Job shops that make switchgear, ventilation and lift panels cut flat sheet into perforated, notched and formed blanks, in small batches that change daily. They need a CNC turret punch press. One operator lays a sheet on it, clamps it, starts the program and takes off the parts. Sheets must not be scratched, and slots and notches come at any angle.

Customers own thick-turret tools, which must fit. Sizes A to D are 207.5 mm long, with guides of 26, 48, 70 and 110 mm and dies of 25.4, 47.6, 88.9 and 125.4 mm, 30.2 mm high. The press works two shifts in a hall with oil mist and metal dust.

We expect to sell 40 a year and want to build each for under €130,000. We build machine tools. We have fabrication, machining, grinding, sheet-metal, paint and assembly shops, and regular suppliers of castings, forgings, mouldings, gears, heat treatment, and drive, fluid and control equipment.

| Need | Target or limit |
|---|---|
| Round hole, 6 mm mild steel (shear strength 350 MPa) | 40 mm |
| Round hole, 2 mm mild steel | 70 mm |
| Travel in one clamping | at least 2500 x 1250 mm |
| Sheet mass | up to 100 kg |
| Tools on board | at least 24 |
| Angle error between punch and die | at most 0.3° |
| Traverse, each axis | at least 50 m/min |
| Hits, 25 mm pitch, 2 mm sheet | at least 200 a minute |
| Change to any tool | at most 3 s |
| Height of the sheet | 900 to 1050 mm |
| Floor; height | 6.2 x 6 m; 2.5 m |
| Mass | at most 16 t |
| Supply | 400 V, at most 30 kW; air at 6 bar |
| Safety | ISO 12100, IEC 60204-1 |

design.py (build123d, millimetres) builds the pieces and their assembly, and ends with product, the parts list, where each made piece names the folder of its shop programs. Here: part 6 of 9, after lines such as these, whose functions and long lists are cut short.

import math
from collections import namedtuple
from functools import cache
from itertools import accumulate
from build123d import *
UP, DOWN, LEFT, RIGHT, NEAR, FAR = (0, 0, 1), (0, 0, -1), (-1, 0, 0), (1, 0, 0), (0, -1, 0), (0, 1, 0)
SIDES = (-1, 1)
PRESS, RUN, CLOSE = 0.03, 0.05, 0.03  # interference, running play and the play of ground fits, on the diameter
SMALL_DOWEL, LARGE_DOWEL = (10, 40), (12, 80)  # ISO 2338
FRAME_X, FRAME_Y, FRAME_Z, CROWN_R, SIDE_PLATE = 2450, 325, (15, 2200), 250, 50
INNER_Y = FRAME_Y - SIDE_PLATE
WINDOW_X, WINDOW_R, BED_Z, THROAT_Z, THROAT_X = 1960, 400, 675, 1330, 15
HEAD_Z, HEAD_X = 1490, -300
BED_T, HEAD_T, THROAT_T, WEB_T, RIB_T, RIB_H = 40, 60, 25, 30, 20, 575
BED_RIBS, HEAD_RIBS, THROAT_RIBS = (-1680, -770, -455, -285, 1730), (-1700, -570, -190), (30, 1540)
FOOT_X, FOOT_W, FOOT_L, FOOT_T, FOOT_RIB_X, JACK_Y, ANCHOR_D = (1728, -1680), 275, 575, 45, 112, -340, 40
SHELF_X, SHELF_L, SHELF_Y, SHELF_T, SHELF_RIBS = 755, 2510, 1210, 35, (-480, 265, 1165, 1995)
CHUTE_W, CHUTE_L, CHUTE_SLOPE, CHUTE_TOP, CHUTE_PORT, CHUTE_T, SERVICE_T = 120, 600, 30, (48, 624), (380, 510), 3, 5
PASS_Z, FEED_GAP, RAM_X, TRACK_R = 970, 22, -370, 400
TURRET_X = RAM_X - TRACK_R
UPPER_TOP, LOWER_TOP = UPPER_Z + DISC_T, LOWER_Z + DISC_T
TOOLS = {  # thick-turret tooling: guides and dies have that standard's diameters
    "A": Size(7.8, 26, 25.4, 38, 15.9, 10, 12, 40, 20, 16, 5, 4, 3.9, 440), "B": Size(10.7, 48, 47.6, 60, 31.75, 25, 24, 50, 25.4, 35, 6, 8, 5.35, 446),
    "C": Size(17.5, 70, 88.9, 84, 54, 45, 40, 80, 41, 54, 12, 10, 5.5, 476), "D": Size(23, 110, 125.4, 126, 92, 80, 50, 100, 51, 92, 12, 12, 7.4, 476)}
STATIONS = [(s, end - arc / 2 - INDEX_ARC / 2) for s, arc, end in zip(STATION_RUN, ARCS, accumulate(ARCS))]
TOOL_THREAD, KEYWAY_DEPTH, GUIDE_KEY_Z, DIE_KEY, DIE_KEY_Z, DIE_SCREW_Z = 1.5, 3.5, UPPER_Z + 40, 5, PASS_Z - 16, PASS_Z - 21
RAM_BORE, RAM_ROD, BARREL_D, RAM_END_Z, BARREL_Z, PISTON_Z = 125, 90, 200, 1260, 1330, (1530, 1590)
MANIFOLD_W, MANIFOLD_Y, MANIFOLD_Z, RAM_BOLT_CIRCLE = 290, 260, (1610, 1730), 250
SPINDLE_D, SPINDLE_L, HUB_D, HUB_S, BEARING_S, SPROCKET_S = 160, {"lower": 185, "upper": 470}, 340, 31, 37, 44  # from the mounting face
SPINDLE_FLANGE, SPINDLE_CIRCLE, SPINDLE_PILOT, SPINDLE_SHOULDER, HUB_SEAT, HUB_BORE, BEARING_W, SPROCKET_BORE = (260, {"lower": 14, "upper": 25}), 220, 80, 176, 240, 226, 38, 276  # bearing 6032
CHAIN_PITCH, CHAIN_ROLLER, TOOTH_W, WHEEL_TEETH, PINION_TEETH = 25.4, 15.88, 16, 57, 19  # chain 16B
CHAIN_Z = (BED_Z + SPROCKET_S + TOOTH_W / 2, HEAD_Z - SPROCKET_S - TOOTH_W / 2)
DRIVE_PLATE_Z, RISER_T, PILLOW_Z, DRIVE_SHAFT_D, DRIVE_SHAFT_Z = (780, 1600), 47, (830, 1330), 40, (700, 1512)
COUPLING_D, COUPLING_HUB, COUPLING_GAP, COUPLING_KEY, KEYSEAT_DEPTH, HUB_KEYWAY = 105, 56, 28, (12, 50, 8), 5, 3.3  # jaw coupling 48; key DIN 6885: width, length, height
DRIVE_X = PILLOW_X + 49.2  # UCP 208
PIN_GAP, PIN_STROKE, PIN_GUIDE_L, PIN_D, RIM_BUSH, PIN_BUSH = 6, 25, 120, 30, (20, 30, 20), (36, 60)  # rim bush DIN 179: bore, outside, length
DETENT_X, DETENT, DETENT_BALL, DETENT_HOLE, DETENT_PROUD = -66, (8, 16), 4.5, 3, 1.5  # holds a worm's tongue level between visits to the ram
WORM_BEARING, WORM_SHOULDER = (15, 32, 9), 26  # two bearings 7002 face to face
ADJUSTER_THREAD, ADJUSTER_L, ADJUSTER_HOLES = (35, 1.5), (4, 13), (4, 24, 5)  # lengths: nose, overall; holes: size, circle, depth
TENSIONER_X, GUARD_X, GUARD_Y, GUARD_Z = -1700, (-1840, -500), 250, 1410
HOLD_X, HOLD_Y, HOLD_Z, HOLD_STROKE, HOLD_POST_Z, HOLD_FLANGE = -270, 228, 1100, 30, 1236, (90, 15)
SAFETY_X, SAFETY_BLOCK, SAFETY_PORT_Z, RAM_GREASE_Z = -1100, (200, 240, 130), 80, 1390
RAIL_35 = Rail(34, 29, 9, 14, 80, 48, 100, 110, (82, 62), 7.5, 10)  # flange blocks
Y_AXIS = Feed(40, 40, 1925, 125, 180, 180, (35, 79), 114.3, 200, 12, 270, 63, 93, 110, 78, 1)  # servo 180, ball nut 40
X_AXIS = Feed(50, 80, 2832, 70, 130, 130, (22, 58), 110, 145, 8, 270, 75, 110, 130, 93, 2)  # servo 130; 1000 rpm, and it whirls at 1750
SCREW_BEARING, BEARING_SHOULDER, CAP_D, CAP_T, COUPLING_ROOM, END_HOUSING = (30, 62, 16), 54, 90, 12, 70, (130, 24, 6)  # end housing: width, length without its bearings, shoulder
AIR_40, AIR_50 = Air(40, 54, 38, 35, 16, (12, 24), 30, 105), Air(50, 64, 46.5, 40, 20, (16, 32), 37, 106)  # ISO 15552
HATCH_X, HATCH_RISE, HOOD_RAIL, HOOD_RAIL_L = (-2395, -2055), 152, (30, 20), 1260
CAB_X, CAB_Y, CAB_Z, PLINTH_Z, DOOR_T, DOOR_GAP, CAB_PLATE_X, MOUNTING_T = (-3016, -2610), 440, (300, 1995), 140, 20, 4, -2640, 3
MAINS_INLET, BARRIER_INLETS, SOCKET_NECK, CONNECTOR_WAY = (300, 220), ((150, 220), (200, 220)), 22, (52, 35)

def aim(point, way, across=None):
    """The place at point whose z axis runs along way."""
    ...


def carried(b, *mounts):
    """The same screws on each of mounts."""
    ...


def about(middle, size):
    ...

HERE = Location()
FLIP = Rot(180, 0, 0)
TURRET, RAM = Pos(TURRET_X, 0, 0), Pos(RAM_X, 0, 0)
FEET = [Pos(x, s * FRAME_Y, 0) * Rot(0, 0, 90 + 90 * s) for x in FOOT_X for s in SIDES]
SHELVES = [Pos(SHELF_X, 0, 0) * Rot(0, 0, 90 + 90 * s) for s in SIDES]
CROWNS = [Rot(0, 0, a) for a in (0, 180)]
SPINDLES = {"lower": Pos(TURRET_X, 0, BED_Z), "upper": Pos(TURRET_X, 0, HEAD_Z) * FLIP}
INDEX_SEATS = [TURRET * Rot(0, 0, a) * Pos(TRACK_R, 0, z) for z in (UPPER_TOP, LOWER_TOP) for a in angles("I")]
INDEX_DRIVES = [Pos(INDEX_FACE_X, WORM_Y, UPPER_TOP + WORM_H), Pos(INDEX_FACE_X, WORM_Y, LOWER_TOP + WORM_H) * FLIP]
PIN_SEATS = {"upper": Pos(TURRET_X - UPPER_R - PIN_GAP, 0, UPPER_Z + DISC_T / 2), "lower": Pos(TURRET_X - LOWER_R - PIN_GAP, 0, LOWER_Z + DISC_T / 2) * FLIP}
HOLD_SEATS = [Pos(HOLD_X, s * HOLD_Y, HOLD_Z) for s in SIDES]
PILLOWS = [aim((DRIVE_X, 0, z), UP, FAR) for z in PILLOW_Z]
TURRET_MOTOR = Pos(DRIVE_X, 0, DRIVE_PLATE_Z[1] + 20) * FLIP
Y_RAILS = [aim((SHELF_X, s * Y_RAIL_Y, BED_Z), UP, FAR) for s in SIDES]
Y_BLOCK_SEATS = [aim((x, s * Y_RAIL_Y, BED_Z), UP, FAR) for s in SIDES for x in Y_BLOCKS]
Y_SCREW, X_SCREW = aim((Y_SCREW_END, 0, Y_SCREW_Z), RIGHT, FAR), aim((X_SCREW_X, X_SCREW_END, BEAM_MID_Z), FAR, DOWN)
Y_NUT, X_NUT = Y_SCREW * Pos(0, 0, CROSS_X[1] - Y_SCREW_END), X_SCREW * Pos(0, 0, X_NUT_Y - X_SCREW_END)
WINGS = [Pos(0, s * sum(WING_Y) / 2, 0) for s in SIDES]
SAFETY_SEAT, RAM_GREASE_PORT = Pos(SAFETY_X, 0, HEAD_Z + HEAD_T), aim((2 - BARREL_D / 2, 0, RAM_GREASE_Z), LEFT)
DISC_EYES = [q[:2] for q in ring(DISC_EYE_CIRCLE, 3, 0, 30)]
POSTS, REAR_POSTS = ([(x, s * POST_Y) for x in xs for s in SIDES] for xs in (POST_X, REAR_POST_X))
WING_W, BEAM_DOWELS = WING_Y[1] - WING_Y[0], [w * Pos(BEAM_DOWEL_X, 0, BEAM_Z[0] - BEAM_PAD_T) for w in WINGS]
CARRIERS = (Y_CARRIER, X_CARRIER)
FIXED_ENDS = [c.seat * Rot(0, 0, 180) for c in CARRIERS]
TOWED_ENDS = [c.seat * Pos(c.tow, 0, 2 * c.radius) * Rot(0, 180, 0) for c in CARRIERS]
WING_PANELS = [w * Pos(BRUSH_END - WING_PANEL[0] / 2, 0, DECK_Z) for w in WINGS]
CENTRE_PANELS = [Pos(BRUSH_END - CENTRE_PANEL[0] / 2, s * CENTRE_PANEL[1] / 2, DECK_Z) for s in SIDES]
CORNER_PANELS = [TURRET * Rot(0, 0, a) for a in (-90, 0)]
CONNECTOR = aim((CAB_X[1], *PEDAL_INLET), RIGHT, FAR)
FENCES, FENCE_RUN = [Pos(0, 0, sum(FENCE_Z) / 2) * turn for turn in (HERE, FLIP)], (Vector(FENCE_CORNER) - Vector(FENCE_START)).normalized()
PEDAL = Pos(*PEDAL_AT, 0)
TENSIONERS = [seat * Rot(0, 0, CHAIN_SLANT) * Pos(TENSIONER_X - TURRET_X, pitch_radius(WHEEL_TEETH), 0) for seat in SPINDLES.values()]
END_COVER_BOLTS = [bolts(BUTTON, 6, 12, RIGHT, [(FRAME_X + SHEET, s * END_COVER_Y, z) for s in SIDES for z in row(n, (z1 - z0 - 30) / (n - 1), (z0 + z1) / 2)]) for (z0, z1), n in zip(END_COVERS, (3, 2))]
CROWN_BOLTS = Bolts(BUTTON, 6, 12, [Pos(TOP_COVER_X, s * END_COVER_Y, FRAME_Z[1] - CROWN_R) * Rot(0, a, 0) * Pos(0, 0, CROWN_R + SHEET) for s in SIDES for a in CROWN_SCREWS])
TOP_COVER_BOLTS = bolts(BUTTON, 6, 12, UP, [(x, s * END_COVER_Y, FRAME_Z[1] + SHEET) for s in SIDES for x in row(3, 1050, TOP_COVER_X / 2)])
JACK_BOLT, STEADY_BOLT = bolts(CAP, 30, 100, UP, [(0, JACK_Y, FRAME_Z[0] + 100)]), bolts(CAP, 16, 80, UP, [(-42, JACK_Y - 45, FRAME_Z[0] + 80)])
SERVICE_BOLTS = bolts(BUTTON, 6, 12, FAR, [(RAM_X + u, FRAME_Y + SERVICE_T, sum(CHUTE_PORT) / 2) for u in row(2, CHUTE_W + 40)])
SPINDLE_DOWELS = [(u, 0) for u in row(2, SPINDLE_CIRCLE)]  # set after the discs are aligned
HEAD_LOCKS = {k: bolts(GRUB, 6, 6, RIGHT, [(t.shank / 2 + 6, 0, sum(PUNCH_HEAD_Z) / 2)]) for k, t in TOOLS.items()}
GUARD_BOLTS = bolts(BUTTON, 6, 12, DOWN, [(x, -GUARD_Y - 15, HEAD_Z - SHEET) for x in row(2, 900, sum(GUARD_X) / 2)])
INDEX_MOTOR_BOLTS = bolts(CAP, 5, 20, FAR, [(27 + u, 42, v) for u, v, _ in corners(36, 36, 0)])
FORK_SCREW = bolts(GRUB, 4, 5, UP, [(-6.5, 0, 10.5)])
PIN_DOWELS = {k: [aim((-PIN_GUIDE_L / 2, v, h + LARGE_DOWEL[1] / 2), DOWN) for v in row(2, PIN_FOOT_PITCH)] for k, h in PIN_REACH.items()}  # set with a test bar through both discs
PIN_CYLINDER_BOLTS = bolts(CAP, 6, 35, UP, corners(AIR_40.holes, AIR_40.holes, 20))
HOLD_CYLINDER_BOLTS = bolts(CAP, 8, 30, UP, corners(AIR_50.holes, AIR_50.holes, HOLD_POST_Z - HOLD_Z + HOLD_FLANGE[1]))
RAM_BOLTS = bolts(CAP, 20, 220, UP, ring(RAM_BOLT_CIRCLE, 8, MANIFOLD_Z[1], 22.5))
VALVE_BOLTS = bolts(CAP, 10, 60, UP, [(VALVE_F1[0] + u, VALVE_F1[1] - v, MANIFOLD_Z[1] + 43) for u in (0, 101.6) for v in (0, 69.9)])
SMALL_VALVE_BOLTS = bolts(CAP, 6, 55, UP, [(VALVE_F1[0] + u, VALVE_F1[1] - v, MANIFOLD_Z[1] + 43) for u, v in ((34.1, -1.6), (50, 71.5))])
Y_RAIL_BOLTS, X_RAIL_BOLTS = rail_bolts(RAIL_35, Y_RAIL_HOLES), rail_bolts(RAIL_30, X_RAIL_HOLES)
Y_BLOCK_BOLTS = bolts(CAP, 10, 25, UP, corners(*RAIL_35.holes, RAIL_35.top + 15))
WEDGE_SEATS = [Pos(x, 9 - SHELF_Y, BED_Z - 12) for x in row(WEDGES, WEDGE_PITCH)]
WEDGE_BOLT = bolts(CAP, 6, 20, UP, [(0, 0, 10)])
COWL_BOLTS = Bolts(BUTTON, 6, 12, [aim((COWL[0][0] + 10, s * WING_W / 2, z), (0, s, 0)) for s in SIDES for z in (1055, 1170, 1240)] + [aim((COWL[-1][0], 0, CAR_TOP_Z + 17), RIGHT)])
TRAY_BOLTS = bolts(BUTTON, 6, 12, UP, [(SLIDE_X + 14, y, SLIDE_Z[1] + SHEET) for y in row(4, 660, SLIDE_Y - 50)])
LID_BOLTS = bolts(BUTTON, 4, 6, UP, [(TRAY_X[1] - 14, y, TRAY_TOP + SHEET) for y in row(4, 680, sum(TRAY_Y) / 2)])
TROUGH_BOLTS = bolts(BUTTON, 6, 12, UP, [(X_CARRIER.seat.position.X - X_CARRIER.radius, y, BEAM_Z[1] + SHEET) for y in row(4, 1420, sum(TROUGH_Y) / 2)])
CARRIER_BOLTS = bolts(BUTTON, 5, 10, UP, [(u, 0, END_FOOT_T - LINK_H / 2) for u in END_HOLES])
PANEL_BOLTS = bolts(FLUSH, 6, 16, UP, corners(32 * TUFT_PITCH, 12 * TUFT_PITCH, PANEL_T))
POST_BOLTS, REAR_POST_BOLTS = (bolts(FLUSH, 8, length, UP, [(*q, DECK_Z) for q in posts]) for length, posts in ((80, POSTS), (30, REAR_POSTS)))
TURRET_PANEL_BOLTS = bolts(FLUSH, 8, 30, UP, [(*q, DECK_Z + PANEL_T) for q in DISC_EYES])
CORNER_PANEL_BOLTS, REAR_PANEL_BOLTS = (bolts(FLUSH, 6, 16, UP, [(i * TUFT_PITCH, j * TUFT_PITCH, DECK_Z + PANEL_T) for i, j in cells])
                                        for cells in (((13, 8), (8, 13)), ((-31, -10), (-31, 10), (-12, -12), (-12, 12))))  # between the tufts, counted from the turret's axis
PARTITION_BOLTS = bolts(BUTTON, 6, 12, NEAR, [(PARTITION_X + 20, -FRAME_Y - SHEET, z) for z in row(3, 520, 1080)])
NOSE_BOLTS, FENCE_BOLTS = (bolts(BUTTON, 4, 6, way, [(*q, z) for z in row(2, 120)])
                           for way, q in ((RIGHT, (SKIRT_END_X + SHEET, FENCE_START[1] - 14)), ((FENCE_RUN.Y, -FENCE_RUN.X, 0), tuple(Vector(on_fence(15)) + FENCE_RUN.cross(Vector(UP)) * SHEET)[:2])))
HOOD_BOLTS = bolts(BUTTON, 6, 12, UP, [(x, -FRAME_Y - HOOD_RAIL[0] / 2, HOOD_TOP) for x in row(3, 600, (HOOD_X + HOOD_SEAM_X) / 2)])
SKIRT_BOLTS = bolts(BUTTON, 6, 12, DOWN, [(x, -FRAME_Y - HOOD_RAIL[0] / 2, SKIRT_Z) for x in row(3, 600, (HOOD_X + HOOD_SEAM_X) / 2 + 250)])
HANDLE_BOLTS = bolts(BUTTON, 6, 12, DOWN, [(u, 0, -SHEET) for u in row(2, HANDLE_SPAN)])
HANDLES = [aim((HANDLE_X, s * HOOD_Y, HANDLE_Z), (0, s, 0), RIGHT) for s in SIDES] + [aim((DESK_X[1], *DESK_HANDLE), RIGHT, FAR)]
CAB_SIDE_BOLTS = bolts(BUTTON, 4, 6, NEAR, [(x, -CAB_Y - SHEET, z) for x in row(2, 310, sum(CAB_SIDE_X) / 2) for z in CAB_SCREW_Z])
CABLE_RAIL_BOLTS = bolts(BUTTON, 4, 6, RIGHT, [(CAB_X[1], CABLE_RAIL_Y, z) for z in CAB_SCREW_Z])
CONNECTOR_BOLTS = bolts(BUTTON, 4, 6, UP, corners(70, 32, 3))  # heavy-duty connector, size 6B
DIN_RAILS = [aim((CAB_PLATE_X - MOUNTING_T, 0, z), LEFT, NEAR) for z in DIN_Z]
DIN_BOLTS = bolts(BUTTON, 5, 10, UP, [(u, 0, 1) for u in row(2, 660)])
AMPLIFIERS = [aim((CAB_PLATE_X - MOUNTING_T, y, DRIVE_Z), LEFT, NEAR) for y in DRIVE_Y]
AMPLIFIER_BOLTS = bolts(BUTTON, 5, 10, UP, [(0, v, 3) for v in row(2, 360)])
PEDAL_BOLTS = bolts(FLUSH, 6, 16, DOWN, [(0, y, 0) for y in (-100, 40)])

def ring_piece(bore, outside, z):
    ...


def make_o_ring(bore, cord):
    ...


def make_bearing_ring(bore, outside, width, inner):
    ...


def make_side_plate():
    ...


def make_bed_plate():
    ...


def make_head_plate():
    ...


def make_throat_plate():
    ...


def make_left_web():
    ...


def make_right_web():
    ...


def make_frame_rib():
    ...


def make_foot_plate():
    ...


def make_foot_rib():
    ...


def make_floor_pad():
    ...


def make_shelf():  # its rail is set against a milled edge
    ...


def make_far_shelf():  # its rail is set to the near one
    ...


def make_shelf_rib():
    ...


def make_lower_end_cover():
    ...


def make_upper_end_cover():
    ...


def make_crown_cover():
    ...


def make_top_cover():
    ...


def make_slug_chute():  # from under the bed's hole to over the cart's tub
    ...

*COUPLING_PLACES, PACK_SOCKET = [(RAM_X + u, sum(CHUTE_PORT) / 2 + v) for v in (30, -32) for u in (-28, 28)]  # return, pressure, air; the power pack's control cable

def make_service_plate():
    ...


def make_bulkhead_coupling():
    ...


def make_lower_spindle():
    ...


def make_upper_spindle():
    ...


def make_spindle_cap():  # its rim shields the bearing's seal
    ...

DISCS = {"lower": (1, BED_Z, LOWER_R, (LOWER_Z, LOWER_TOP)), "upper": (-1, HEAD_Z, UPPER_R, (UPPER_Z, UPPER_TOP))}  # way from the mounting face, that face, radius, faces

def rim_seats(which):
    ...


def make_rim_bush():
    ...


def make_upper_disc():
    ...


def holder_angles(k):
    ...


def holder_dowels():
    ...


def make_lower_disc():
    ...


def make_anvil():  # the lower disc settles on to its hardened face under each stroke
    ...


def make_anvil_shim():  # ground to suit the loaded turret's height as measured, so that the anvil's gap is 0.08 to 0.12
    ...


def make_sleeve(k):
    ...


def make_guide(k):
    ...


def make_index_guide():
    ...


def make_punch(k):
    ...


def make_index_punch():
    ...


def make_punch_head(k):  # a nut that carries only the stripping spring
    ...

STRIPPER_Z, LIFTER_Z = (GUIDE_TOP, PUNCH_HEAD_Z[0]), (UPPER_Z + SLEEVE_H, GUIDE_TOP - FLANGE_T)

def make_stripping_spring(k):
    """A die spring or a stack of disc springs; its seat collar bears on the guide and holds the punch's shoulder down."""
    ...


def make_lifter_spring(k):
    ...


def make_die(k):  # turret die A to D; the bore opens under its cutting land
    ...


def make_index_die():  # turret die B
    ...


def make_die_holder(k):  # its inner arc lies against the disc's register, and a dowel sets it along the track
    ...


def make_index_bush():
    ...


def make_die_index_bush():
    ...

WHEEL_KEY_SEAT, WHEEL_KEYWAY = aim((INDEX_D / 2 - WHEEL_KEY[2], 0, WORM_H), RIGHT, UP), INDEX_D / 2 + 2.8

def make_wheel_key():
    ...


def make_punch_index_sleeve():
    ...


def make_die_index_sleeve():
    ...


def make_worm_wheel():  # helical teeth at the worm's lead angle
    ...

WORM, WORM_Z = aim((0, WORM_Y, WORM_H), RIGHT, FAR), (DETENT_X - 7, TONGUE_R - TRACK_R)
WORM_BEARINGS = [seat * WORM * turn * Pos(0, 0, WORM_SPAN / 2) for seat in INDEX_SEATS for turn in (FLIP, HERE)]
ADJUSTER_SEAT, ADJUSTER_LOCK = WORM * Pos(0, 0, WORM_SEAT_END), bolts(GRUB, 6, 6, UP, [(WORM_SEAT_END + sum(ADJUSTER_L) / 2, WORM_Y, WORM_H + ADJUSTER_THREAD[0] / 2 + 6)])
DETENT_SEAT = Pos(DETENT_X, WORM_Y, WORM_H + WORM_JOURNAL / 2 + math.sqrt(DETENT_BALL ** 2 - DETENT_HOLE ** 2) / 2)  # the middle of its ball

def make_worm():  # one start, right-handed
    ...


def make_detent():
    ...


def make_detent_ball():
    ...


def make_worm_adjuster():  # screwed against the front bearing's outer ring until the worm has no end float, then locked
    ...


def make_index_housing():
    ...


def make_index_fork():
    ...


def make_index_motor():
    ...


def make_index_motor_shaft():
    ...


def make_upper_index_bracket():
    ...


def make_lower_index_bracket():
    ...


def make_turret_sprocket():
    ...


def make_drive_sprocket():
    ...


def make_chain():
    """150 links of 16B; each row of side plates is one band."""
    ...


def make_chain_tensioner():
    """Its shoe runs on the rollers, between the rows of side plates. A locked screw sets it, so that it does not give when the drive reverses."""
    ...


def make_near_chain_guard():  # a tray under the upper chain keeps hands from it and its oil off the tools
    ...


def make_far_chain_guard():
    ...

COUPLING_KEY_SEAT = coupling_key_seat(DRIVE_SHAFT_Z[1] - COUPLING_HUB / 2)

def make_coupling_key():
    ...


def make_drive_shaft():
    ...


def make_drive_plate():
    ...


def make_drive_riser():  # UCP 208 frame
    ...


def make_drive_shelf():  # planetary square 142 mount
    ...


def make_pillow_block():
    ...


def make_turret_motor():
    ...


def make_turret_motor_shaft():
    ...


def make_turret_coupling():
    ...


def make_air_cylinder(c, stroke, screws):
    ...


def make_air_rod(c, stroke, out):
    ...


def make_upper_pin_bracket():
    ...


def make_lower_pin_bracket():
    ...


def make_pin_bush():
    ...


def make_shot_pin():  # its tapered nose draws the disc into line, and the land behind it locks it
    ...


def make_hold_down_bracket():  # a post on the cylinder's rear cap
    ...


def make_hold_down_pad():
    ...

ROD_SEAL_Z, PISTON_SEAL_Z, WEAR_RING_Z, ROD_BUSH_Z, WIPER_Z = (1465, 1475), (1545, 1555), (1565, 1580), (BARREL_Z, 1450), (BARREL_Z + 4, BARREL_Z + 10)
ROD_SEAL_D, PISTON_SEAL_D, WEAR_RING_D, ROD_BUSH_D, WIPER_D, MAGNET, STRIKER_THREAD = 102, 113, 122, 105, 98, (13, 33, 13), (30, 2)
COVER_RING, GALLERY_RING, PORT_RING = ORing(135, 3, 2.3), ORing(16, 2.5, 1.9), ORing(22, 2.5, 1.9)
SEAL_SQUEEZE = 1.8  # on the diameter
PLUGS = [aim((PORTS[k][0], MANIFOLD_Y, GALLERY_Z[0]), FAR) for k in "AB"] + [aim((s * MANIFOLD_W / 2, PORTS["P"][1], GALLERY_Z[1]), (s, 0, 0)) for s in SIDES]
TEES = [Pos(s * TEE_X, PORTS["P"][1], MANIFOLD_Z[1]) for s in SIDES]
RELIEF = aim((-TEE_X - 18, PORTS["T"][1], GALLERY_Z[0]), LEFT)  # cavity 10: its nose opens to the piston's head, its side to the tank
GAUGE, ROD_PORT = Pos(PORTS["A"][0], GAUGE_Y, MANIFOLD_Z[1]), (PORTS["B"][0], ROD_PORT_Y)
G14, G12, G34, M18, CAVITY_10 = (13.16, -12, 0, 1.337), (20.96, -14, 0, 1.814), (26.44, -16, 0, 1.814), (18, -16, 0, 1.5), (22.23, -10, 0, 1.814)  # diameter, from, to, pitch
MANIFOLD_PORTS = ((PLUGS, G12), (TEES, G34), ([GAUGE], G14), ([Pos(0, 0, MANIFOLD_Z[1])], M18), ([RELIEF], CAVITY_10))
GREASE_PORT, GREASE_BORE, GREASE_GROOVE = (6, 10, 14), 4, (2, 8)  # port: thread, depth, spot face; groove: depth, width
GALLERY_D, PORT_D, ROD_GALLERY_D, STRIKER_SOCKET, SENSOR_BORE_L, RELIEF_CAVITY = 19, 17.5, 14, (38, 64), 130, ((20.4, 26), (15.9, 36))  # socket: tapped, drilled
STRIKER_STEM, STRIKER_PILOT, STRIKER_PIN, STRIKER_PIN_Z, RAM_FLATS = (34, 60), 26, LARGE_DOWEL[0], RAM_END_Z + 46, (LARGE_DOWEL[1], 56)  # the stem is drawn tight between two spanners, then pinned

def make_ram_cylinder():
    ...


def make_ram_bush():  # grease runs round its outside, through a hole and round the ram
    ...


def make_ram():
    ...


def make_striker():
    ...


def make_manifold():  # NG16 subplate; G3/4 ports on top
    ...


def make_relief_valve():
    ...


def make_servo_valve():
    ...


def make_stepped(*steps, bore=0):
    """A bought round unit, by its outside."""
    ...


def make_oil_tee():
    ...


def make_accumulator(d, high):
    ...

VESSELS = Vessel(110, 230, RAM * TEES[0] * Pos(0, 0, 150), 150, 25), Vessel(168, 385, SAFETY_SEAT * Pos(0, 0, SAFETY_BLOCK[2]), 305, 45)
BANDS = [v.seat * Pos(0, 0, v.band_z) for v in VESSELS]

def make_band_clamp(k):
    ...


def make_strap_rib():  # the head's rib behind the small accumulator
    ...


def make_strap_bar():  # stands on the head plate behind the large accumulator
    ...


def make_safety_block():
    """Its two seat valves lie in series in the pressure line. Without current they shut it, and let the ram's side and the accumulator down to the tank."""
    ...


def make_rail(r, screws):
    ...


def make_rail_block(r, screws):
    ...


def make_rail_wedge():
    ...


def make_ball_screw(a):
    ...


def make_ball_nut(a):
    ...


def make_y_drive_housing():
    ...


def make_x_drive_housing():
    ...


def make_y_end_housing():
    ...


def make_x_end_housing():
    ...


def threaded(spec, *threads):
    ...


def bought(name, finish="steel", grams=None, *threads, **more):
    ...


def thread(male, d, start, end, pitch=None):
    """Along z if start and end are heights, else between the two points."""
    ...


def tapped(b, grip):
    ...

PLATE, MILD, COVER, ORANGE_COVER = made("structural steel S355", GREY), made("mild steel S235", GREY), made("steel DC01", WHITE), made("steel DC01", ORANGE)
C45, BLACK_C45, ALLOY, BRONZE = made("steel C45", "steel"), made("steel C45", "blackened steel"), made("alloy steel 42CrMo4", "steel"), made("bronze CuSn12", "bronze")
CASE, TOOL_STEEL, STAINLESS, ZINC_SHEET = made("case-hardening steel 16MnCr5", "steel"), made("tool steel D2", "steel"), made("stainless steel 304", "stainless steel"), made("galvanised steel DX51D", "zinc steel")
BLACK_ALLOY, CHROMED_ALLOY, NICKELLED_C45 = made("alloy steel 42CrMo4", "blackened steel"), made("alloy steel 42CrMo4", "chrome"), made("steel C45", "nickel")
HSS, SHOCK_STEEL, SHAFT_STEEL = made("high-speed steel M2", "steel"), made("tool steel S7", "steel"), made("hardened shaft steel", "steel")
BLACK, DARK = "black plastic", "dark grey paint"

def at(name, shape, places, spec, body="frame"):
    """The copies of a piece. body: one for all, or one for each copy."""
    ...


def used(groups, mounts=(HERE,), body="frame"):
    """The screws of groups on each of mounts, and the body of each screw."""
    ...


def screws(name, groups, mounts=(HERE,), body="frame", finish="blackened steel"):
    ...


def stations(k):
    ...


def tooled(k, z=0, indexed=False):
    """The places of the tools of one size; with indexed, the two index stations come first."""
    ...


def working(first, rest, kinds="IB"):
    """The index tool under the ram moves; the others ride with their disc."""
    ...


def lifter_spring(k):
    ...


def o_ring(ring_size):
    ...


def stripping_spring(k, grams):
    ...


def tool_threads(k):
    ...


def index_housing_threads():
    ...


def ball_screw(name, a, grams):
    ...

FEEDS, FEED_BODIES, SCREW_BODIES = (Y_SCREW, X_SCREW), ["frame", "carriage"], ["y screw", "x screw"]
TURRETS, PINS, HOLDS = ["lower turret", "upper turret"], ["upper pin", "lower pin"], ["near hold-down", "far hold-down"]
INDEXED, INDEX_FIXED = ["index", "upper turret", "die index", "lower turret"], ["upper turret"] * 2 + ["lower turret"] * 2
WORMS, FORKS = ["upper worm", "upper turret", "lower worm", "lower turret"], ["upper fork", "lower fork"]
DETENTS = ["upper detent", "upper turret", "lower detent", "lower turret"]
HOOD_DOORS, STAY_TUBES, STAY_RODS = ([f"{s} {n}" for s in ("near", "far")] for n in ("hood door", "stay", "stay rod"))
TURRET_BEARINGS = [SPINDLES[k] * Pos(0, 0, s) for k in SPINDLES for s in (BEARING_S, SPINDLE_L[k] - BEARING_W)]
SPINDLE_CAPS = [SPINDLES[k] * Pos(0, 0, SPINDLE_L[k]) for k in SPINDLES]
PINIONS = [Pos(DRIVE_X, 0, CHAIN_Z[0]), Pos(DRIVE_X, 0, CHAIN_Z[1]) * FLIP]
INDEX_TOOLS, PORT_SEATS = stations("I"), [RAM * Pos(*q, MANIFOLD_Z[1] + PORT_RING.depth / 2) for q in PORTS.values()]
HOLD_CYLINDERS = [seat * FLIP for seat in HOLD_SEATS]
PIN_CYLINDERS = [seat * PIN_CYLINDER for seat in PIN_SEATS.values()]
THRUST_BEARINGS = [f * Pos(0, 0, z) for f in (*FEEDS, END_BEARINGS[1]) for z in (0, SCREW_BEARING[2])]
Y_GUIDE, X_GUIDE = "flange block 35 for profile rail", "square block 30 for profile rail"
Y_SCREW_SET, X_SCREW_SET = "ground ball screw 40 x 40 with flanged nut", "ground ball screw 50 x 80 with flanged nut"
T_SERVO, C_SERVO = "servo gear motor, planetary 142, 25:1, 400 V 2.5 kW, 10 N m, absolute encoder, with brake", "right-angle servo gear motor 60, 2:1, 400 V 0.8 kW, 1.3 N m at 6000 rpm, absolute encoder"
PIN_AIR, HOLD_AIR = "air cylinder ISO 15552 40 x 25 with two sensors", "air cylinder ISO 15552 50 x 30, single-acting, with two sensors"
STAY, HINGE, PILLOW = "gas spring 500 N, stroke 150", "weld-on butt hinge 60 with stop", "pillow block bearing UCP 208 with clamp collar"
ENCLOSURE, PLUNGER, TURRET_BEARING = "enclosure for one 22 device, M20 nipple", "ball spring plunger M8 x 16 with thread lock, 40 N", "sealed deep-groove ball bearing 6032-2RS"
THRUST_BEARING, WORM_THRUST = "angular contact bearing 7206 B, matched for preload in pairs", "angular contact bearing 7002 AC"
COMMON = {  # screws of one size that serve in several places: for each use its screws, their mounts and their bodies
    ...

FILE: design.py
    "Button screw M6x12": {
        "Frame cover screw": used([*END_COVER_BOLTS, carried(CROWN_BOLTS, *CROWNS), carried(TOP_COVER_BOLTS, *CROWNS), SERVICE_BOLTS]),
        "Guard screw": used(GUARD_BOLTS, [HERE, Pos(0, 2 * GUARD_Y + 30, 0)]),
        "Cowl screw": used(COWL_BOLTS, WINGS, "carriage"),
        "Trough screw": used(TROUGH_BOLTS, HERE, "carriage"),
        "Tray screw": used(TRAY_BOLTS, HERE, "slide"),
        "Partition screw": used(PARTITION_BOLTS),
        "Hood screw": used([HOOD_BOLTS, SKIRT_BOLTS], [HERE, Pos(0, 2 * FRAME_Y + HOOD_RAIL[0], 0)]),
        "Handle screw": used(HANDLE_BOLTS, HANDLES, [*HOOD_DOORS, "frame"])},
    "Button screw M5x10": {
        "Carrier screw": used(CARRIER_BOLTS, FIXED_ENDS + TOWED_ENDS, [c.ends[k] for k in (0, 1) for c in CARRIERS]),
        "DIN rail screw": used(DIN_BOLTS, DIN_RAILS),
        "Amplifier screw": used(AMPLIFIER_BOLTS, AMPLIFIERS)},
    "Button screw M4x6": {
        "Lid screw": used(LID_BOLTS, HERE, "slide"),
        "Guard panel screw": used([NOSE_BOLTS, FENCE_BOLTS], FENCES),
        "Cable rail screw": used(CABLE_RAIL_BOLTS),
        "Connector screw": used(CONNECTOR_BOLTS, CONNECTOR),
        "Cabinet side screw": used(CAB_SIDE_BOLTS)},
    "Countersunk screw M8x30": {
        "Turret panel screw": used(TURRET_PANEL_BOLTS, TURRET, "lower turret"),
        "Rear post screw": used(REAR_POST_BOLTS)},
    "Countersunk screw M6x16": {
        "Pedal screw": used(PEDAL_BOLTS, PEDAL),
        "Wing panel screw": used(PANEL_BOLTS, WING_PANELS, "carriage"),
        "Centre panel screw": used(PANEL_BOLTS, CENTRE_PANELS),
        "Corner panel screw": used(CORNER_PANEL_BOLTS, CORNER_PANELS),
        "Rear panel screw": used(REAR_PANEL_BOLTS, TURRET)}}
DOWELS = {
    LARGE_DOWEL: {
        "Spindle dowel": ([Pos(TURRET_X + u, v, HEAD_Z + HEAD_T - LARGE_DOWEL[1]) for u, v in SPINDLE_DOWELS], "frame"),
        "Bracket dowel": ([seat * q for k, seat in PIN_SEATS.items() for q in PIN_DOWELS[k]], "frame"),
        "Striker pin": ([RAM * aim((0, -LARGE_DOWEL[1] / 2, STRIKER_PIN_Z), FAR)], "ram")},
    SMALL_DOWEL: {
        "Holder dowel": ([TURRET * Pos(*q, LOWER_TOP - SMALL_DOWEL[1] / 2) for q in holder_dowels()], "lower turret"),
        "Beam dowel": (BEAM_DOWELS, "carriage")}}
BRASS_TIPPED = {
    "Head lock screw": ([q * HEAD_LOCKS[k].places[0] for k in "BACD" for q in tooled(k, 0, k == "B")], working("punch", "upper turret", "IABCD")),
    "Adjuster lock screw": (carried(ADJUSTER_LOCK, *INDEX_SEATS).places, INDEX_FIXED)}
SOCKETS = {
    "Pack socket": ([aim((PACK_SOCKET[0], FRAME_Y + SERVICE_T, PACK_SOCKET[1]), FAR)], "frame"),
    "Barrier socket": ([aim((CAB_X[1], *q), RIGHT) for q in BARRIER_INLETS], "frame")}

if __name__ == "__main__":
    assembly = Compound(children=[
        *at("Side plate", make_side_plate(), [HERE, Pos(0, FRAME_Y + INNER_Y, 0)], PLATE),  # Side plate
        *at("Bed plate", make_bed_plate(), HERE, threaded(PLATE, *[thread(False, 16, (*q, BED_Z), (*q, BED_Z - 26)) for q in POSTS + REAR_POSTS])),  # Bed plate
        *at("Head plate", make_head_plate(), HERE, PLATE),  # Head plate
        *at("Throat plate", make_throat_plate(), HERE, PLATE),  # Throat plate
        *at("Left web", make_left_web(), HERE, PLATE),  # Left web
        *at("Right web", make_right_web(), HERE, PLATE),  # Right web
        *at("Frame rib", make_frame_rib(), [Pos(x, 0, z) for xs, z in ((BED_RIBS, BED_Z - BED_T - RIB_H), (HEAD_RIBS[::2], HEAD_Z + HEAD_T), (THROAT_RIBS, THROAT_Z + THROAT_T)) for x in xs], PLATE),  # Frame rib
        *at("Strap rib", make_strap_rib(), HERE, PLATE),  # Strap rib
        *at("Strap bar", make_strap_bar(), HERE, PLATE),  # Strap bar
        *at("Foot plate", make_foot_plate(), FEET, PLATE),  # Foot plate
        *at("Foot rib", make_foot_rib(), [f * Pos(s * FOOT_RIB_X, 0, 0) for f in FEET for s in SIDES], PLATE),  # Foot rib
        *at("Floor pad", make_floor_pad(), [f * Pos(0, JACK_Y - 15, 0) for f in FEET], BLACK_C45),  # Floor pad
        *screws("Jack screw", JACK_BOLT, FEET),  # Jack screw
        *at("Shelf", make_shelf(), SHELVES[0], PLATE),  # Shelf
        *at("Far shelf", make_far_shelf(), SHELVES[1], PLATE),  # Far shelf
        *at("Shelf rib", make_shelf_rib(), [Pos(x, 0, 0) * Rot(0, 0, a) for a in (0, 180) for x in SHELF_RIBS], PLATE),  # Shelf rib
        *at("Slug chute", make_slug_chute(), Pos(RAM_X, *CHUTE_TOP) * Rot(CHUTE_SLOPE, 0, 0), MILD),  # Slug chute
        *at("Lower end cover", make_lower_end_cover(), HERE, COVER),  # Lower end cover
        *at("Upper end cover", make_upper_end_cover(), HERE, COVER),  # Upper end cover
        *at("Crown cover", make_crown_cover(), CROWNS, COVER),  # Crown cover
        *at("Top cover", make_top_cover(), CROWNS, COVER),  # Top cover
        *at("Service plate", make_service_plate(), HERE, threaded(MILD, *[thread(False, G34[0], (x, FRAME_Y, z), (x, FRAME_Y + SERVICE_T, z), G34[3]) for x, z in COUPLING_PLACES])),  # Service plate
        *at("Bulkhead coupling", make_bulkhead_coupling(), [aim((x, FRAME_Y + SERVICE_T, z), FAR) for x, z in COUPLING_PLACES], bought("bulkhead coupling G3/4", "zinc steel", 300, thread(True, *G34))),  # Bulkhead coupling

        *at("Lower spindle", make_lower_spindle(), SPINDLES["lower"], ALLOY),  # Lower spindle
        *at("Upper spindle", make_upper_spindle(), SPINDLES["upper"], ALLOY),  # Upper spindle
        *at("Turret bearing inner", make_bearing_ring(SPINDLE_D, HUB_SEAT, BEARING_W, True), TURRET_BEARINGS, bought(TURRET_BEARING, "steel", 1900)),  # Turret bearing inner
        *at("Turret bearing outer", make_bearing_ring(SPINDLE_D, HUB_SEAT, BEARING_W, False), TURRET_BEARINGS, bought(TURRET_BEARING, "steel", 3400), [t for t in TURRETS for _ in SIDES]),  # Turret bearing outer
        *at("Spindle cap", make_spindle_cap(), SPINDLE_CAPS, C45),  # Spindle cap
        *at("Lower disc", make_lower_disc(), TURRET, threaded(ALLOY, *[thread(False, 16, (*q, LOWER_TOP), (*q, LOWER_TOP - 26)) for q in DISC_EYES]), "lower turret"),  # Lower disc
        *at("Upper disc", make_upper_disc(), TURRET, ALLOY, "upper turret"),  # Upper disc
        *at("Rim bush", make_rim_bush(), [TURRET * q for k in DISCS for q in rim_seats(k)], bought("hardened press-fit bush DIN 179 A 20 x 30 x 20", "steel", 60), [t for t in TURRETS for _ in STATIONS]),  # Rim bush
        *at("Turret sprocket", make_turret_sprocket(), list(SPINDLES.values()), BLACK_ALLOY, TURRETS),  # Turret sprocket
        *at("Anvil", make_anvil(), RAM, ALLOY),  # Anvil
        *at("Anvil shim", make_anvil_shim(), RAM, C45),  # Anvil shim
        *at("A sleeve", make_sleeve("A"), stations("A"), CASE, "upper turret"),  # A sleeve
        *at("A lifter spring", make_lifter_spring("A"), tooled("A", LIFTER_Z[0]), lifter_spring("A"), "upper turret"),  # A lifter spring
        *at("A guide", make_guide("A"), tooled("A"), CASE, "upper turret"),  # A guide
        *at("A punch", make_punch("A"), tooled("A"), threaded(HSS, tool_threads("A")[0]), "upper turret"),  # A punch
        *at("A stripping spring", make_stripping_spring("A"), tooled("A", STRIPPER_Z[0]), stripping_spring("A", 440), "upper turret"),  # A stripping spring
        *at("A punch head", make_punch_head("A"), tooled("A"), threaded(BLACK_ALLOY, tool_threads("A")[1]), "upper turret"),  # A punch head
        *at("A die holder", make_die_holder("A"), [TURRET * Rot(0, 0, a) for a in holder_angles("A")], ALLOY, "lower turret"),  # A die holder
        *at("A die", make_die("A"), tooled("A"), TOOL_STEEL, "lower turret"),  # A die
        *at("B sleeve", make_sleeve("B"), stations("B"), CASE, "upper turret"),  # B sleeve
        *at("B lifter spring", make_lifter_spring("B"), tooled("B", LIFTER_Z[0], True), lifter_spring("B"), working("index", "upper turret")),  # B lifter spring
        *at("B guide", make_guide("B"), tooled("B"), CASE, "upper turret"),  # B guide
        *at("B punch", make_punch("B"), tooled("B"), threaded(HSS, tool_threads("B")[0]), "upper turret"),  # B punch
        *at("B stripping spring", make_stripping_spring("B"), tooled("B", STRIPPER_Z[0], True), stripping_spring("B", 650), working("stripper", "upper turret")),  # B stripping spring
        *at("B punch head", make_punch_head("B"), tooled("B", 0, True), threaded(BLACK_ALLOY, tool_threads("B")[1]), working("punch", "upper turret")),  # B punch head
        *at("B die holder", make_die_holder("B"), [TURRET * Rot(0, 0, a) for a in holder_angles("B")], ALLOY, "lower turret"),  # B die holder
        *at("B die", make_die("B"), tooled("B"), TOOL_STEEL, "lower turret"),  # B die
        *at("C sleeve", make_sleeve("C"), stations("C"), CASE, "upper turret"),  # C sleeve
        *at("C lifter spring", make_lifter_spring("C"), tooled("C", LIFTER_Z[0]), lifter_spring("C"), "upper turret"),  # C lifter spring
        *at("C guide", make_guide("C"), tooled("C"), CASE, "upper turret"),  # C guide
        *at("C punch", make_punch("C"), tooled("C"), threaded(HSS, tool_threads("C")[0]), "upper turret"),  # C punch
        *at("C stripping spring", make_stripping_spring("C"), tooled("C", STRIPPER_Z[0]), stripping_spring("C", 1630), "upper turret"),  # C stripping spring
        *at("C punch head", make_punch_head("C"), tooled("C"), threaded(BLACK_ALLOY, tool_threads("C")[1]), "upper turret"),  # C punch head
        *at("C die holder", make_die_holder("C"), [TURRET * Rot(0, 0, a) for a in holder_angles("C")], ALLOY, "lower turret"),  # C die holder
        *at("C die", make_die("C"), tooled("C"), TOOL_STEEL, "lower turret"),  # C die
        *at("D sleeve", make_sleeve("D"), stations("D"), CASE, "upper turret"),  # D sleeve
        *at("D lifter spring", make_lifter_spring("D"), tooled("D", LIFTER_Z[0]), lifter_spring("D"), "upper turret"),  # D lifter spring
        *at("D guide", make_guide("D"), tooled("D"), CASE, "upper turret"),  # D guide
        *at("D punch", make_punch("D"), tooled("D"), threaded(HSS, tool_threads("D")[0]), "upper turret"),  # D punch
        *at("D stripping spring", make_stripping_spring("D"), tooled("D", STRIPPER_Z[0]), stripping_spring("D", 2690), "upper turret"),  # D stripping spring
        *at("D punch head", make_punch_head("D"), tooled("D"), threaded(BLACK_ALLOY, tool_threads("D")[1]), "upper turret"),  # D punch head
        *at("D die holder", make_die_holder("D"), [TURRET * Rot(0, 0, a) for a in holder_angles("D")], ALLOY, "lower turret"),  # D die holder
        *at("D die", make_die("D"), tooled("D"), TOOL_STEEL, "lower turret"),  # D die
        *at("Index guide", make_index_guide(), INDEX_TOOLS, CASE, working("stripper", "upper turret", "I")),  # Index guide
        *at("Guide key", make_stepped(0, (TOOLS["B"].key, 14)), [q * aim((TOOLS["B"].body / 2 - 3, 0, GUIDE_KEY_Z), RIGHT) for q in INDEX_TOOLS], bought("ISO2338 6x14"), working("stripper", "upper turret", "I")),  # Guide key
        *at("Index punch", make_index_punch(), INDEX_TOOLS, threaded(HSS, tool_threads("B")[0]), working("punch", "upper turret", "I")),  # Index punch
        *at("Index die", make_index_die(), INDEX_TOOLS, TOOL_STEEL, working("die index", "lower turret", "I")),  # Index die
        *at("Die key", make_stepped(0, (DIE_KEY, 12)), [q * aim((-15.5, 0, DIE_KEY_Z), LEFT) for q in INDEX_TOOLS], bought("ISO2338 5x12"), working("die index", "lower turret", "I")),  # Die key
        *at("Index bush", make_index_bush(), INDEX_SEATS[:2], BRONZE, "upper turret"),  # Index bush
        *at("Die index bush", make_die_index_bush(), INDEX_SEATS[2:], BRONZE, "lower turret"),  # Die index bush
        *at("Punch index sleeve", make_punch_index_sleeve(), INDEX_SEATS[:2], CASE, INDEXED[:2]),  # Punch index sleeve
        *at("Die index sleeve", make_die_index_sleeve(), INDEX_SEATS[2:], CASE, INDEXED[2:]),  # Die index sleeve
        *at("Wheel key", make_wheel_key(), [s * WHEEL_KEY_SEAT for s in INDEX_SEATS], bought("parallel key DIN 6885 A 6 x 6 x 20", "steel", 5), INDEXED),  # Wheel key
        *at("Worm wheel", make_worm_wheel(), INDEX_SEATS, BRONZE, INDEXED),  # Worm wheel
        *at("Worm", make_worm(), [s * WORM for s in INDEX_SEATS], BLACK_ALLOY, WORMS),  # Worm
        *at("Worm bearing inner", make_bearing_ring(*WORM_BEARING, True), WORM_BEARINGS, bought(WORM_THRUST, "steel", 10), [n for n in WORMS for _ in SIDES]),  # Worm bearing inner
        *at("Worm bearing outer", make_bearing_ring(*WORM_BEARING, False), WORM_BEARINGS, bought(WORM_THRUST, "steel", 20), [n for n in INDEX_FIXED for _ in SIDES]),  # Worm bearing outer
        *at("Worm adjuster", make_worm_adjuster(), [s * ADJUSTER_SEAT for s in INDEX_SEATS], threaded(BLACK_C45, thread(True, ADJUSTER_THREAD[0], *ADJUSTER_L, ADJUSTER_THREAD[1])), INDEX_FIXED),  # Worm adjuster
        *at("Index housing", make_index_housing(), INDEX_SEATS, threaded(NICKELLED_C45, *index_housing_threads()), INDEX_FIXED),  # Index housing
        *at("Worm detent", make_detent(), [s * DETENT_SEAT for s in INDEX_SEATS], bought(PLUNGER, "blackened steel", 4, thread(True, DETENT[0], 0, DETENT[1] - 1)), INDEX_FIXED),  # Worm detent
        *at("Detent ball", make_detent_ball(), [s * DETENT_SEAT for s in INDEX_SEATS], bought(PLUNGER, "steel", 0.4), DETENTS),  # Detent ball
        *at("Index motor", make_index_motor(), INDEX_DRIVES, bought(C_SERVO, DARK, 2370, *tapped(carried(INDEX_MOTOR_BOLTS, HERE, FLIP), 12))),  # Index motor
        *at("Index motor shaft", make_index_motor_shaft(), INDEX_DRIVES, bought(C_SERVO, "steel", 28), FORKS),  # Index motor shaft
        *at("Index fork", make_index_fork(), INDEX_DRIVES, CASE, FORKS),  # Index fork
        *screws("Fork screw", FORK_SCREW, INDEX_DRIVES, FORKS),  # Fork screw
        *at("Upper index bracket", make_upper_index_bracket(), INDEX_DRIVES[0], BLACK_C45),  # Upper index bracket
        *at("Lower index bracket", make_lower_index_bracket(), INDEX_DRIVES[1], BLACK_C45),  # Lower index bracket
        *screws("Index motor screw", INDEX_MOTOR_BOLTS, [INDEX_DRIVES[0], INDEX_DRIVES[1] * FLIP]),  # Index motor screw

        *at("Drive plate", make_drive_plate(), HERE, MILD),  # Drive plate
        *at("Drive riser", make_drive_riser(), PILLOWS, MILD),  # Drive riser
        *at("Drive shelf", make_drive_shelf(), HERE, MILD),  # Drive shelf
        *at("Pillow block", make_pillow_block(), PILLOWS, bought(PILLOW, "dark green paint", 1700)),  # Pillow block
        *at("Pillow block ring", ring_piece(40, 52.8, about(0, 49)), PILLOWS, bought(PILLOW, "steel", 300), "turret shaft"),  # Pillow block ring
        *at("Drive shaft", make_drive_shaft(), Pos(DRIVE_X, 0, 0), SHAFT_STEEL, "turret shaft"),  # Drive shaft
        *at("Drive sprocket", make_drive_sprocket(), PINIONS, BLACK_ALLOY, "turret shaft"),  # Drive sprocket
        *at("Locking ring", ring_piece(40, 65, (-TOOTH_W / 2, 24)), PINIONS, bought("clamp locking ring 40 x 65", "steel", 400), "turret shaft"),  # Locking ring
        *at("Chain", make_chain(), [Pos(TURRET_X, 0, z) for z in CHAIN_Z], bought("roller chain 16B, 150 links", "blackened steel", 10300)),  # Chain
        *at("Chain tensioner", make_chain_tensioner(), TENSIONERS, bought("screw-set chain tensioner with lock nut and slide shoe for 16B", BLACK, 700)),  # Chain tensioner
        *at("Near chain guard", make_near_chain_guard(), HERE, ORANGE_COVER),  # Near chain guard
        *at("Far chain guard", make_far_chain_guard(), HERE, ORANGE_COVER),  # Far chain guard
        *at("Coupling key", make_coupling_key(), Pos(DRIVE_X, 0, 0) * COUPLING_KEY_SEAT, bought("parallel key DIN 6885 A 12 x 8 x 50", "steel", 36), "turret shaft"),  # Coupling key
        *at("Turret coupling", make_turret_coupling(), Pos(DRIVE_X, 0, DRIVE_SHAFT_Z[1] - COUPLING_HUB), bought("backlash-free jaw coupling 48, keyed steel clamp hubs 40 / 40, 525 N m, 1050 N m peak", "blackened steel", 7000), "turret shaft"),  # Turret coupling
        *at("Turret motor", make_turret_motor(), TURRET_MOTOR, bought(T_SERVO, DARK, 31000)),  # Turret motor
        *at("Turret motor shaft", make_turret_motor_shaft(), TURRET_MOTOR, bought(T_SERVO, "steel", 1080), "turret shaft"),  # Turret motor shaft
        *at("Upper pin bracket", make_upper_pin_bracket(), PIN_SEATS["upper"], BLACK_C45),  # Upper pin bracket
        *at("Lower pin bracket", make_lower_pin_bracket(), PIN_SEATS["lower"], BLACK_C45),  # Lower pin bracket
        *at("Pin bush", make_pin_bush(), PIN_CYLINDERS, BRONZE),  # Pin bush
        *at("Pin cylinder", make_air_cylinder(AIR_40, PIN_STROKE, PIN_CYLINDER_BOLTS), PIN_CYLINDERS, bought(PIN_AIR, "aluminium", 750, *tapped(PIN_CYLINDER_BOLTS, 20))),  # Pin cylinder
        *at("Pin cylinder rod", make_air_rod(AIR_40, PIN_STROKE, PIN_STROKE), PIN_CYLINDERS, bought(PIN_AIR, "chrome", 200, thread(True, 12, 55, 79, 1.25)), PINS),  # Pin cylinder rod
        *screws("Pin cylinder screw", PIN_CYLINDER_BOLTS, PIN_CYLINDERS),  # Pin cylinder screw
        *at("Shot pin", make_shot_pin(), PIN_CYLINDERS, threaded(CASE, thread(False, 12, 55, 80, 1.25)), PINS),  # Shot pin
        *at("Hold-down bracket", make_hold_down_bracket(), HOLD_SEATS, BLACK_C45),  # Hold-down bracket
        *at("Hold-down cylinder", make_air_cylinder(AIR_50, HOLD_STROKE, carried(HOLD_CYLINDER_BOLTS, FLIP)), HOLD_CYLINDERS, bought(HOLD_AIR, "#8fb8c4 paint", 1200, *tapped(carried(HOLD_CYLINDER_BOLTS, FLIP), 15))),  # Hold-down cylinder
        *at("Hold-down rod", make_air_rod(AIR_50, HOLD_STROKE, 0), HOLD_CYLINDERS, bought(HOLD_AIR, "chrome", 350, thread(True, 16, 37, 69, 1.5)), HOLDS),  # Hold-down rod
        *at("Hold-down pad", make_hold_down_pad(), HOLD_CYLINDERS, threaded(BLACK_C45, thread(False, 16, 37, 70, 1.5)), HOLDS),  # Hold-down pad

        *at("Ram cylinder", make_ram_cylinder(), RAM, threaded(BLACK_ALLOY, thread(False, GREASE_PORT[0], *[(RAM_GREASE_PORT * Pos(0, 0, z)).position for z in (0, -8)]))),  # Ram cylinder
        *at("Ram bush", make_ram_bush(), RAM, BRONZE),  # Ram bush
        *at("Grease fitting", make_stepped(-7, (GREASE_PORT[0], 0), (10, 16), bore=2.5), RAM * RAM_GREASE_PORT, bought("metering grease fitting M6 for tube 4", "brass", 9, thread(True, GREASE_PORT[0], -7, 0))),  # Grease fitting
        *at("Rod wiper", ring_piece(RAM_ROD - SEAL_SQUEEZE, WIPER_D, WIPER_Z), RAM, bought("rod wiper 90 x 98 x 6", "black rubber", 10, material="rubber PU")),  # Rod wiper
        *at("Rod seal", ring_piece(RAM_ROD - SEAL_SQUEEZE, ROD_SEAL_D, ROD_SEAL_Z), RAM, bought("rod seal 90 x 102 x 10", "black rubber", 30, material="rubber PU")),  # Rod seal
        *at("Ram", make_ram(), RAM, threaded(CHROMED_ALLOY, thread(False, STRIKER_THREAD[0], RAM_END_Z, RAM_END_Z + STRIKER_SOCKET[0], STRIKER_THREAD[1])), "ram"),  # Ram
        *at("Piston seal", ring_piece(PISTON_SEAL_D, RAM_BORE + SEAL_SQUEEZE, PISTON_SEAL_Z), RAM, bought("piston seal 125 x 113 x 10", "black rubber", 35, material="rubber PU"), "ram"),  # Piston seal
        *at("Wear ring", ring_piece(WEAR_RING_D, RAM_BORE - RUN, WEAR_RING_Z), RAM, bought("piston guide tape 1.5 x 15", "brown plastic", 20, material="PTFE", flexible=True), "ram"),  # Wear ring
        *at("Sensor magnet", ring_piece(MAGNET[0], MAGNET[1] - 0.1, (PISTON_Z[1] - MAGNET[2], PISTON_Z[1])), RAM, bought("position magnet ring 33 x 13 x 8 on a non-magnetic spacer of 5", BLACK, 24), "ram"),  # Sensor magnet
        *at("Striker", make_striker(), RAM, threaded(SHOCK_STEEL, thread(True, STRIKER_THREAD[0], RAM_END_Z, RAM_END_Z + STRIKER_STEM[0], STRIKER_THREAD[1])), "ram"),  # Striker
        *at("Cover ring", make_o_ring(*COVER_RING[:2]), RAM * Pos(0, 0, MANIFOLD_Z[0] - COVER_RING.depth / 2), o_ring(COVER_RING)),  # Cover ring
        *at("Gallery ring", make_o_ring(*GALLERY_RING[:2]), RAM * Pos(*ROD_PORT, MANIFOLD_Z[0] - GALLERY_RING.depth / 2), o_ring(GALLERY_RING)),  # Gallery ring
        *at("Manifold", make_manifold(), RAM, threaded(BLACK_C45, *[thread(False, port[0], q.position, (q * Pos(0, 0, port[1] - 2)).position, port[3]) for places, port in MANIFOLD_PORTS for q in places])),  # Manifold
        *at("Relief valve", make_relief_valve(), RAM * RELIEF, bought("cartridge relief valve 10, set to 250 bar", "zinc steel", 190, thread(True, *CAVITY_10))),  # Relief valve
        *at("Pressure sensor", make_stepped(G14[1], (G14[0], 0), (22, 60)), RAM * GAUGE, bought("pressure transducer G1/4, 400 bar, 24 V", "stainless steel", 90, thread(True, *G14))),  # Pressure sensor
        *at("Port ring", make_o_ring(*PORT_RING[:2]), PORT_SEATS, o_ring(PORT_RING)),  # Port ring
        *screws("Ram screw", RAM_BOLTS, RAM),  # Ram screw
        *at("Oil plug", make_stepped(-14, (G12[0], 0), (26, 4)), [RAM * q for q in PLUGS], bought("screw plug G1/2", "zinc steel", 45, thread(True, *G12))),  # Oil plug
        *at("Servo valve", make_servo_valve(), RAM, bought("direct-drive servo valve NG16, 350 bar, 24 V", "dark blue paint", 9500)),  # Servo valve
        *screws("Valve screw", VALVE_BOLTS, RAM),  # Valve screw
        *screws("Small valve screw", SMALL_VALVE_BOLTS, RAM),  # Small valve screw
        *at("Ram sensor", make_stepped(PISTON_Z[1] - SENSOR_BORE_L + 5 - MANIFOLD_Z[1], (10, -16), (18, 0), (46, 80)), RAM * Pos(0, 0, MANIFOLD_Z[1]), bought("magnetostrictive position sensor 150 mm, 24 V", "stainless steel", 500, thread(True, *M18))),  # Ram sensor
        *at("Oil tee", make_oil_tee(), [RAM * q for q in TEES], bought("tee fitting G3/4", "zinc steel", 900, thread(True, *G34), thread(False, G34[0], 133, 150, G34[3]))),  # Oil tee
        *at("Accumulator", make_accumulator(*VESSELS[0][:2]), VESSELS[0].seat, bought("bladder accumulator 1 l, 330 bar", "red paint", 5000, thread(True, *G34))),  # Accumulator
        *at("Tee plug", make_stepped(G34[1], (G34[0], 0), (32, 5)), RAM * TEES[1] * Pos(0, 0, 150), bought("screw plug G3/4", "zinc steel", 80, thread(True, *G34))),  # Tee plug
        *at("Safety block", make_safety_block(), SAFETY_SEAT, bought("press safety block, 350 bar, 200 l/min: two monitored spring-closed seat valves in series, accumulator dump valve, relief valve and gauge, 24 V 90 W", "dark blue paint", 48000, thread(False, G34[0], SAFETY_BLOCK[2] - 17, SAFETY_BLOCK[2], G34[3]))),  # Safety block
        *at("Pressure accumulator", make_accumulator(*VESSELS[1][:2]), VESSELS[1].seat, bought("bladder accumulator 4 l, 330 bar", "red paint", 15000, thread(True, *G34))),  # Pressure accumulator
        *at("Small band clamp", make_band_clamp(0), BANDS[0], bought("accumulator band clamp 110 with foot", "zinc steel", 500)),  # Small band clamp
        *at("Large band clamp", make_band_clamp(1), BANDS[1], bought("accumulator band clamp 168 with foot", "zinc steel", 800)),  # Large band clamp

        *at("Y rail", make_rail(RAIL_35, Y_RAIL_BOLTS), Y_RAILS, bought("profile rail 35 x 2480", "steel", 15600)),  # Y rail
        *at("Rail wedge", make_rail_wedge(), [SHELVES[0] * q for q in WEDGE_SEATS], BLACK_C45),  # Rail wedge
        *screws("Wedge screw", carried(WEDGE_BOLT, *WEDGE_SEATS), SHELVES[0]),  # Wedge screw
        *at("Y block", make_rail_block(RAIL_35, Y_BLOCK_BOLTS), Y_BLOCK_SEATS, bought(Y_GUIDE, "steel", 1600, *tapped(Y_BLOCK_BOLTS, 15)), "carriage"),  # Y block
        *screws("Y block screw", Y_BLOCK_BOLTS, Y_BLOCK_SEATS, "carriage"),  # Y block screw

        *at("Y screw", make_ball_screw(Y_AXIS), Y_SCREW, ball_screw(Y_SCREW_SET, Y_AXIS, 18500), "y screw"),  # Y screw
        *at("Y nut", make_ball_nut(Y_AXIS), Y_NUT, bought(Y_SCREW_SET, "steel", 2000), "carriage"),  # Y nut
        *at("X screw", make_ball_screw(X_AXIS), X_SCREW, ball_screw(X_SCREW_SET, X_AXIS, 40000), "x screw"),  # X screw
        *at("X nut", make_ball_nut(X_AXIS), X_NUT, bought(X_SCREW_SET, "steel", 3200), "slide"),  # X nut
        *at("Y drive housing", make_y_drive_housing(), Y_SCREW, BLACK_C45),  # Y drive housing
        *at("Y end housing", make_y_end_housing(), Y_SCREW, BLACK_C45),  # Y end housing
        *at("X drive housing", make_x_drive_housing(), X_SCREW, BLACK_C45, "carriage"),  # X drive housing
        *at("X end housing", make_x_end_housing(), X_SCREW, BLACK_C45, "carriage"),  # X end housing
        *at("Thrust bearing inner", make_bearing_ring(*SCREW_BEARING, True), THRUST_BEARINGS, bought(THRUST_BEARING, "steel", 70), [n for n in (*SCREW_BODIES, "x screw") for _ in SIDES]),  # Thrust bearing inner
        *at("Thrust bearing outer", make_bearing_ring(*SCREW_BEARING, False), THRUST_BEARINGS, bought(THRUST_BEARING, "steel", 130), [n for n in (*FEED_BODIES, "carriage") for _ in SIDES]),  # Thrust bearing outer
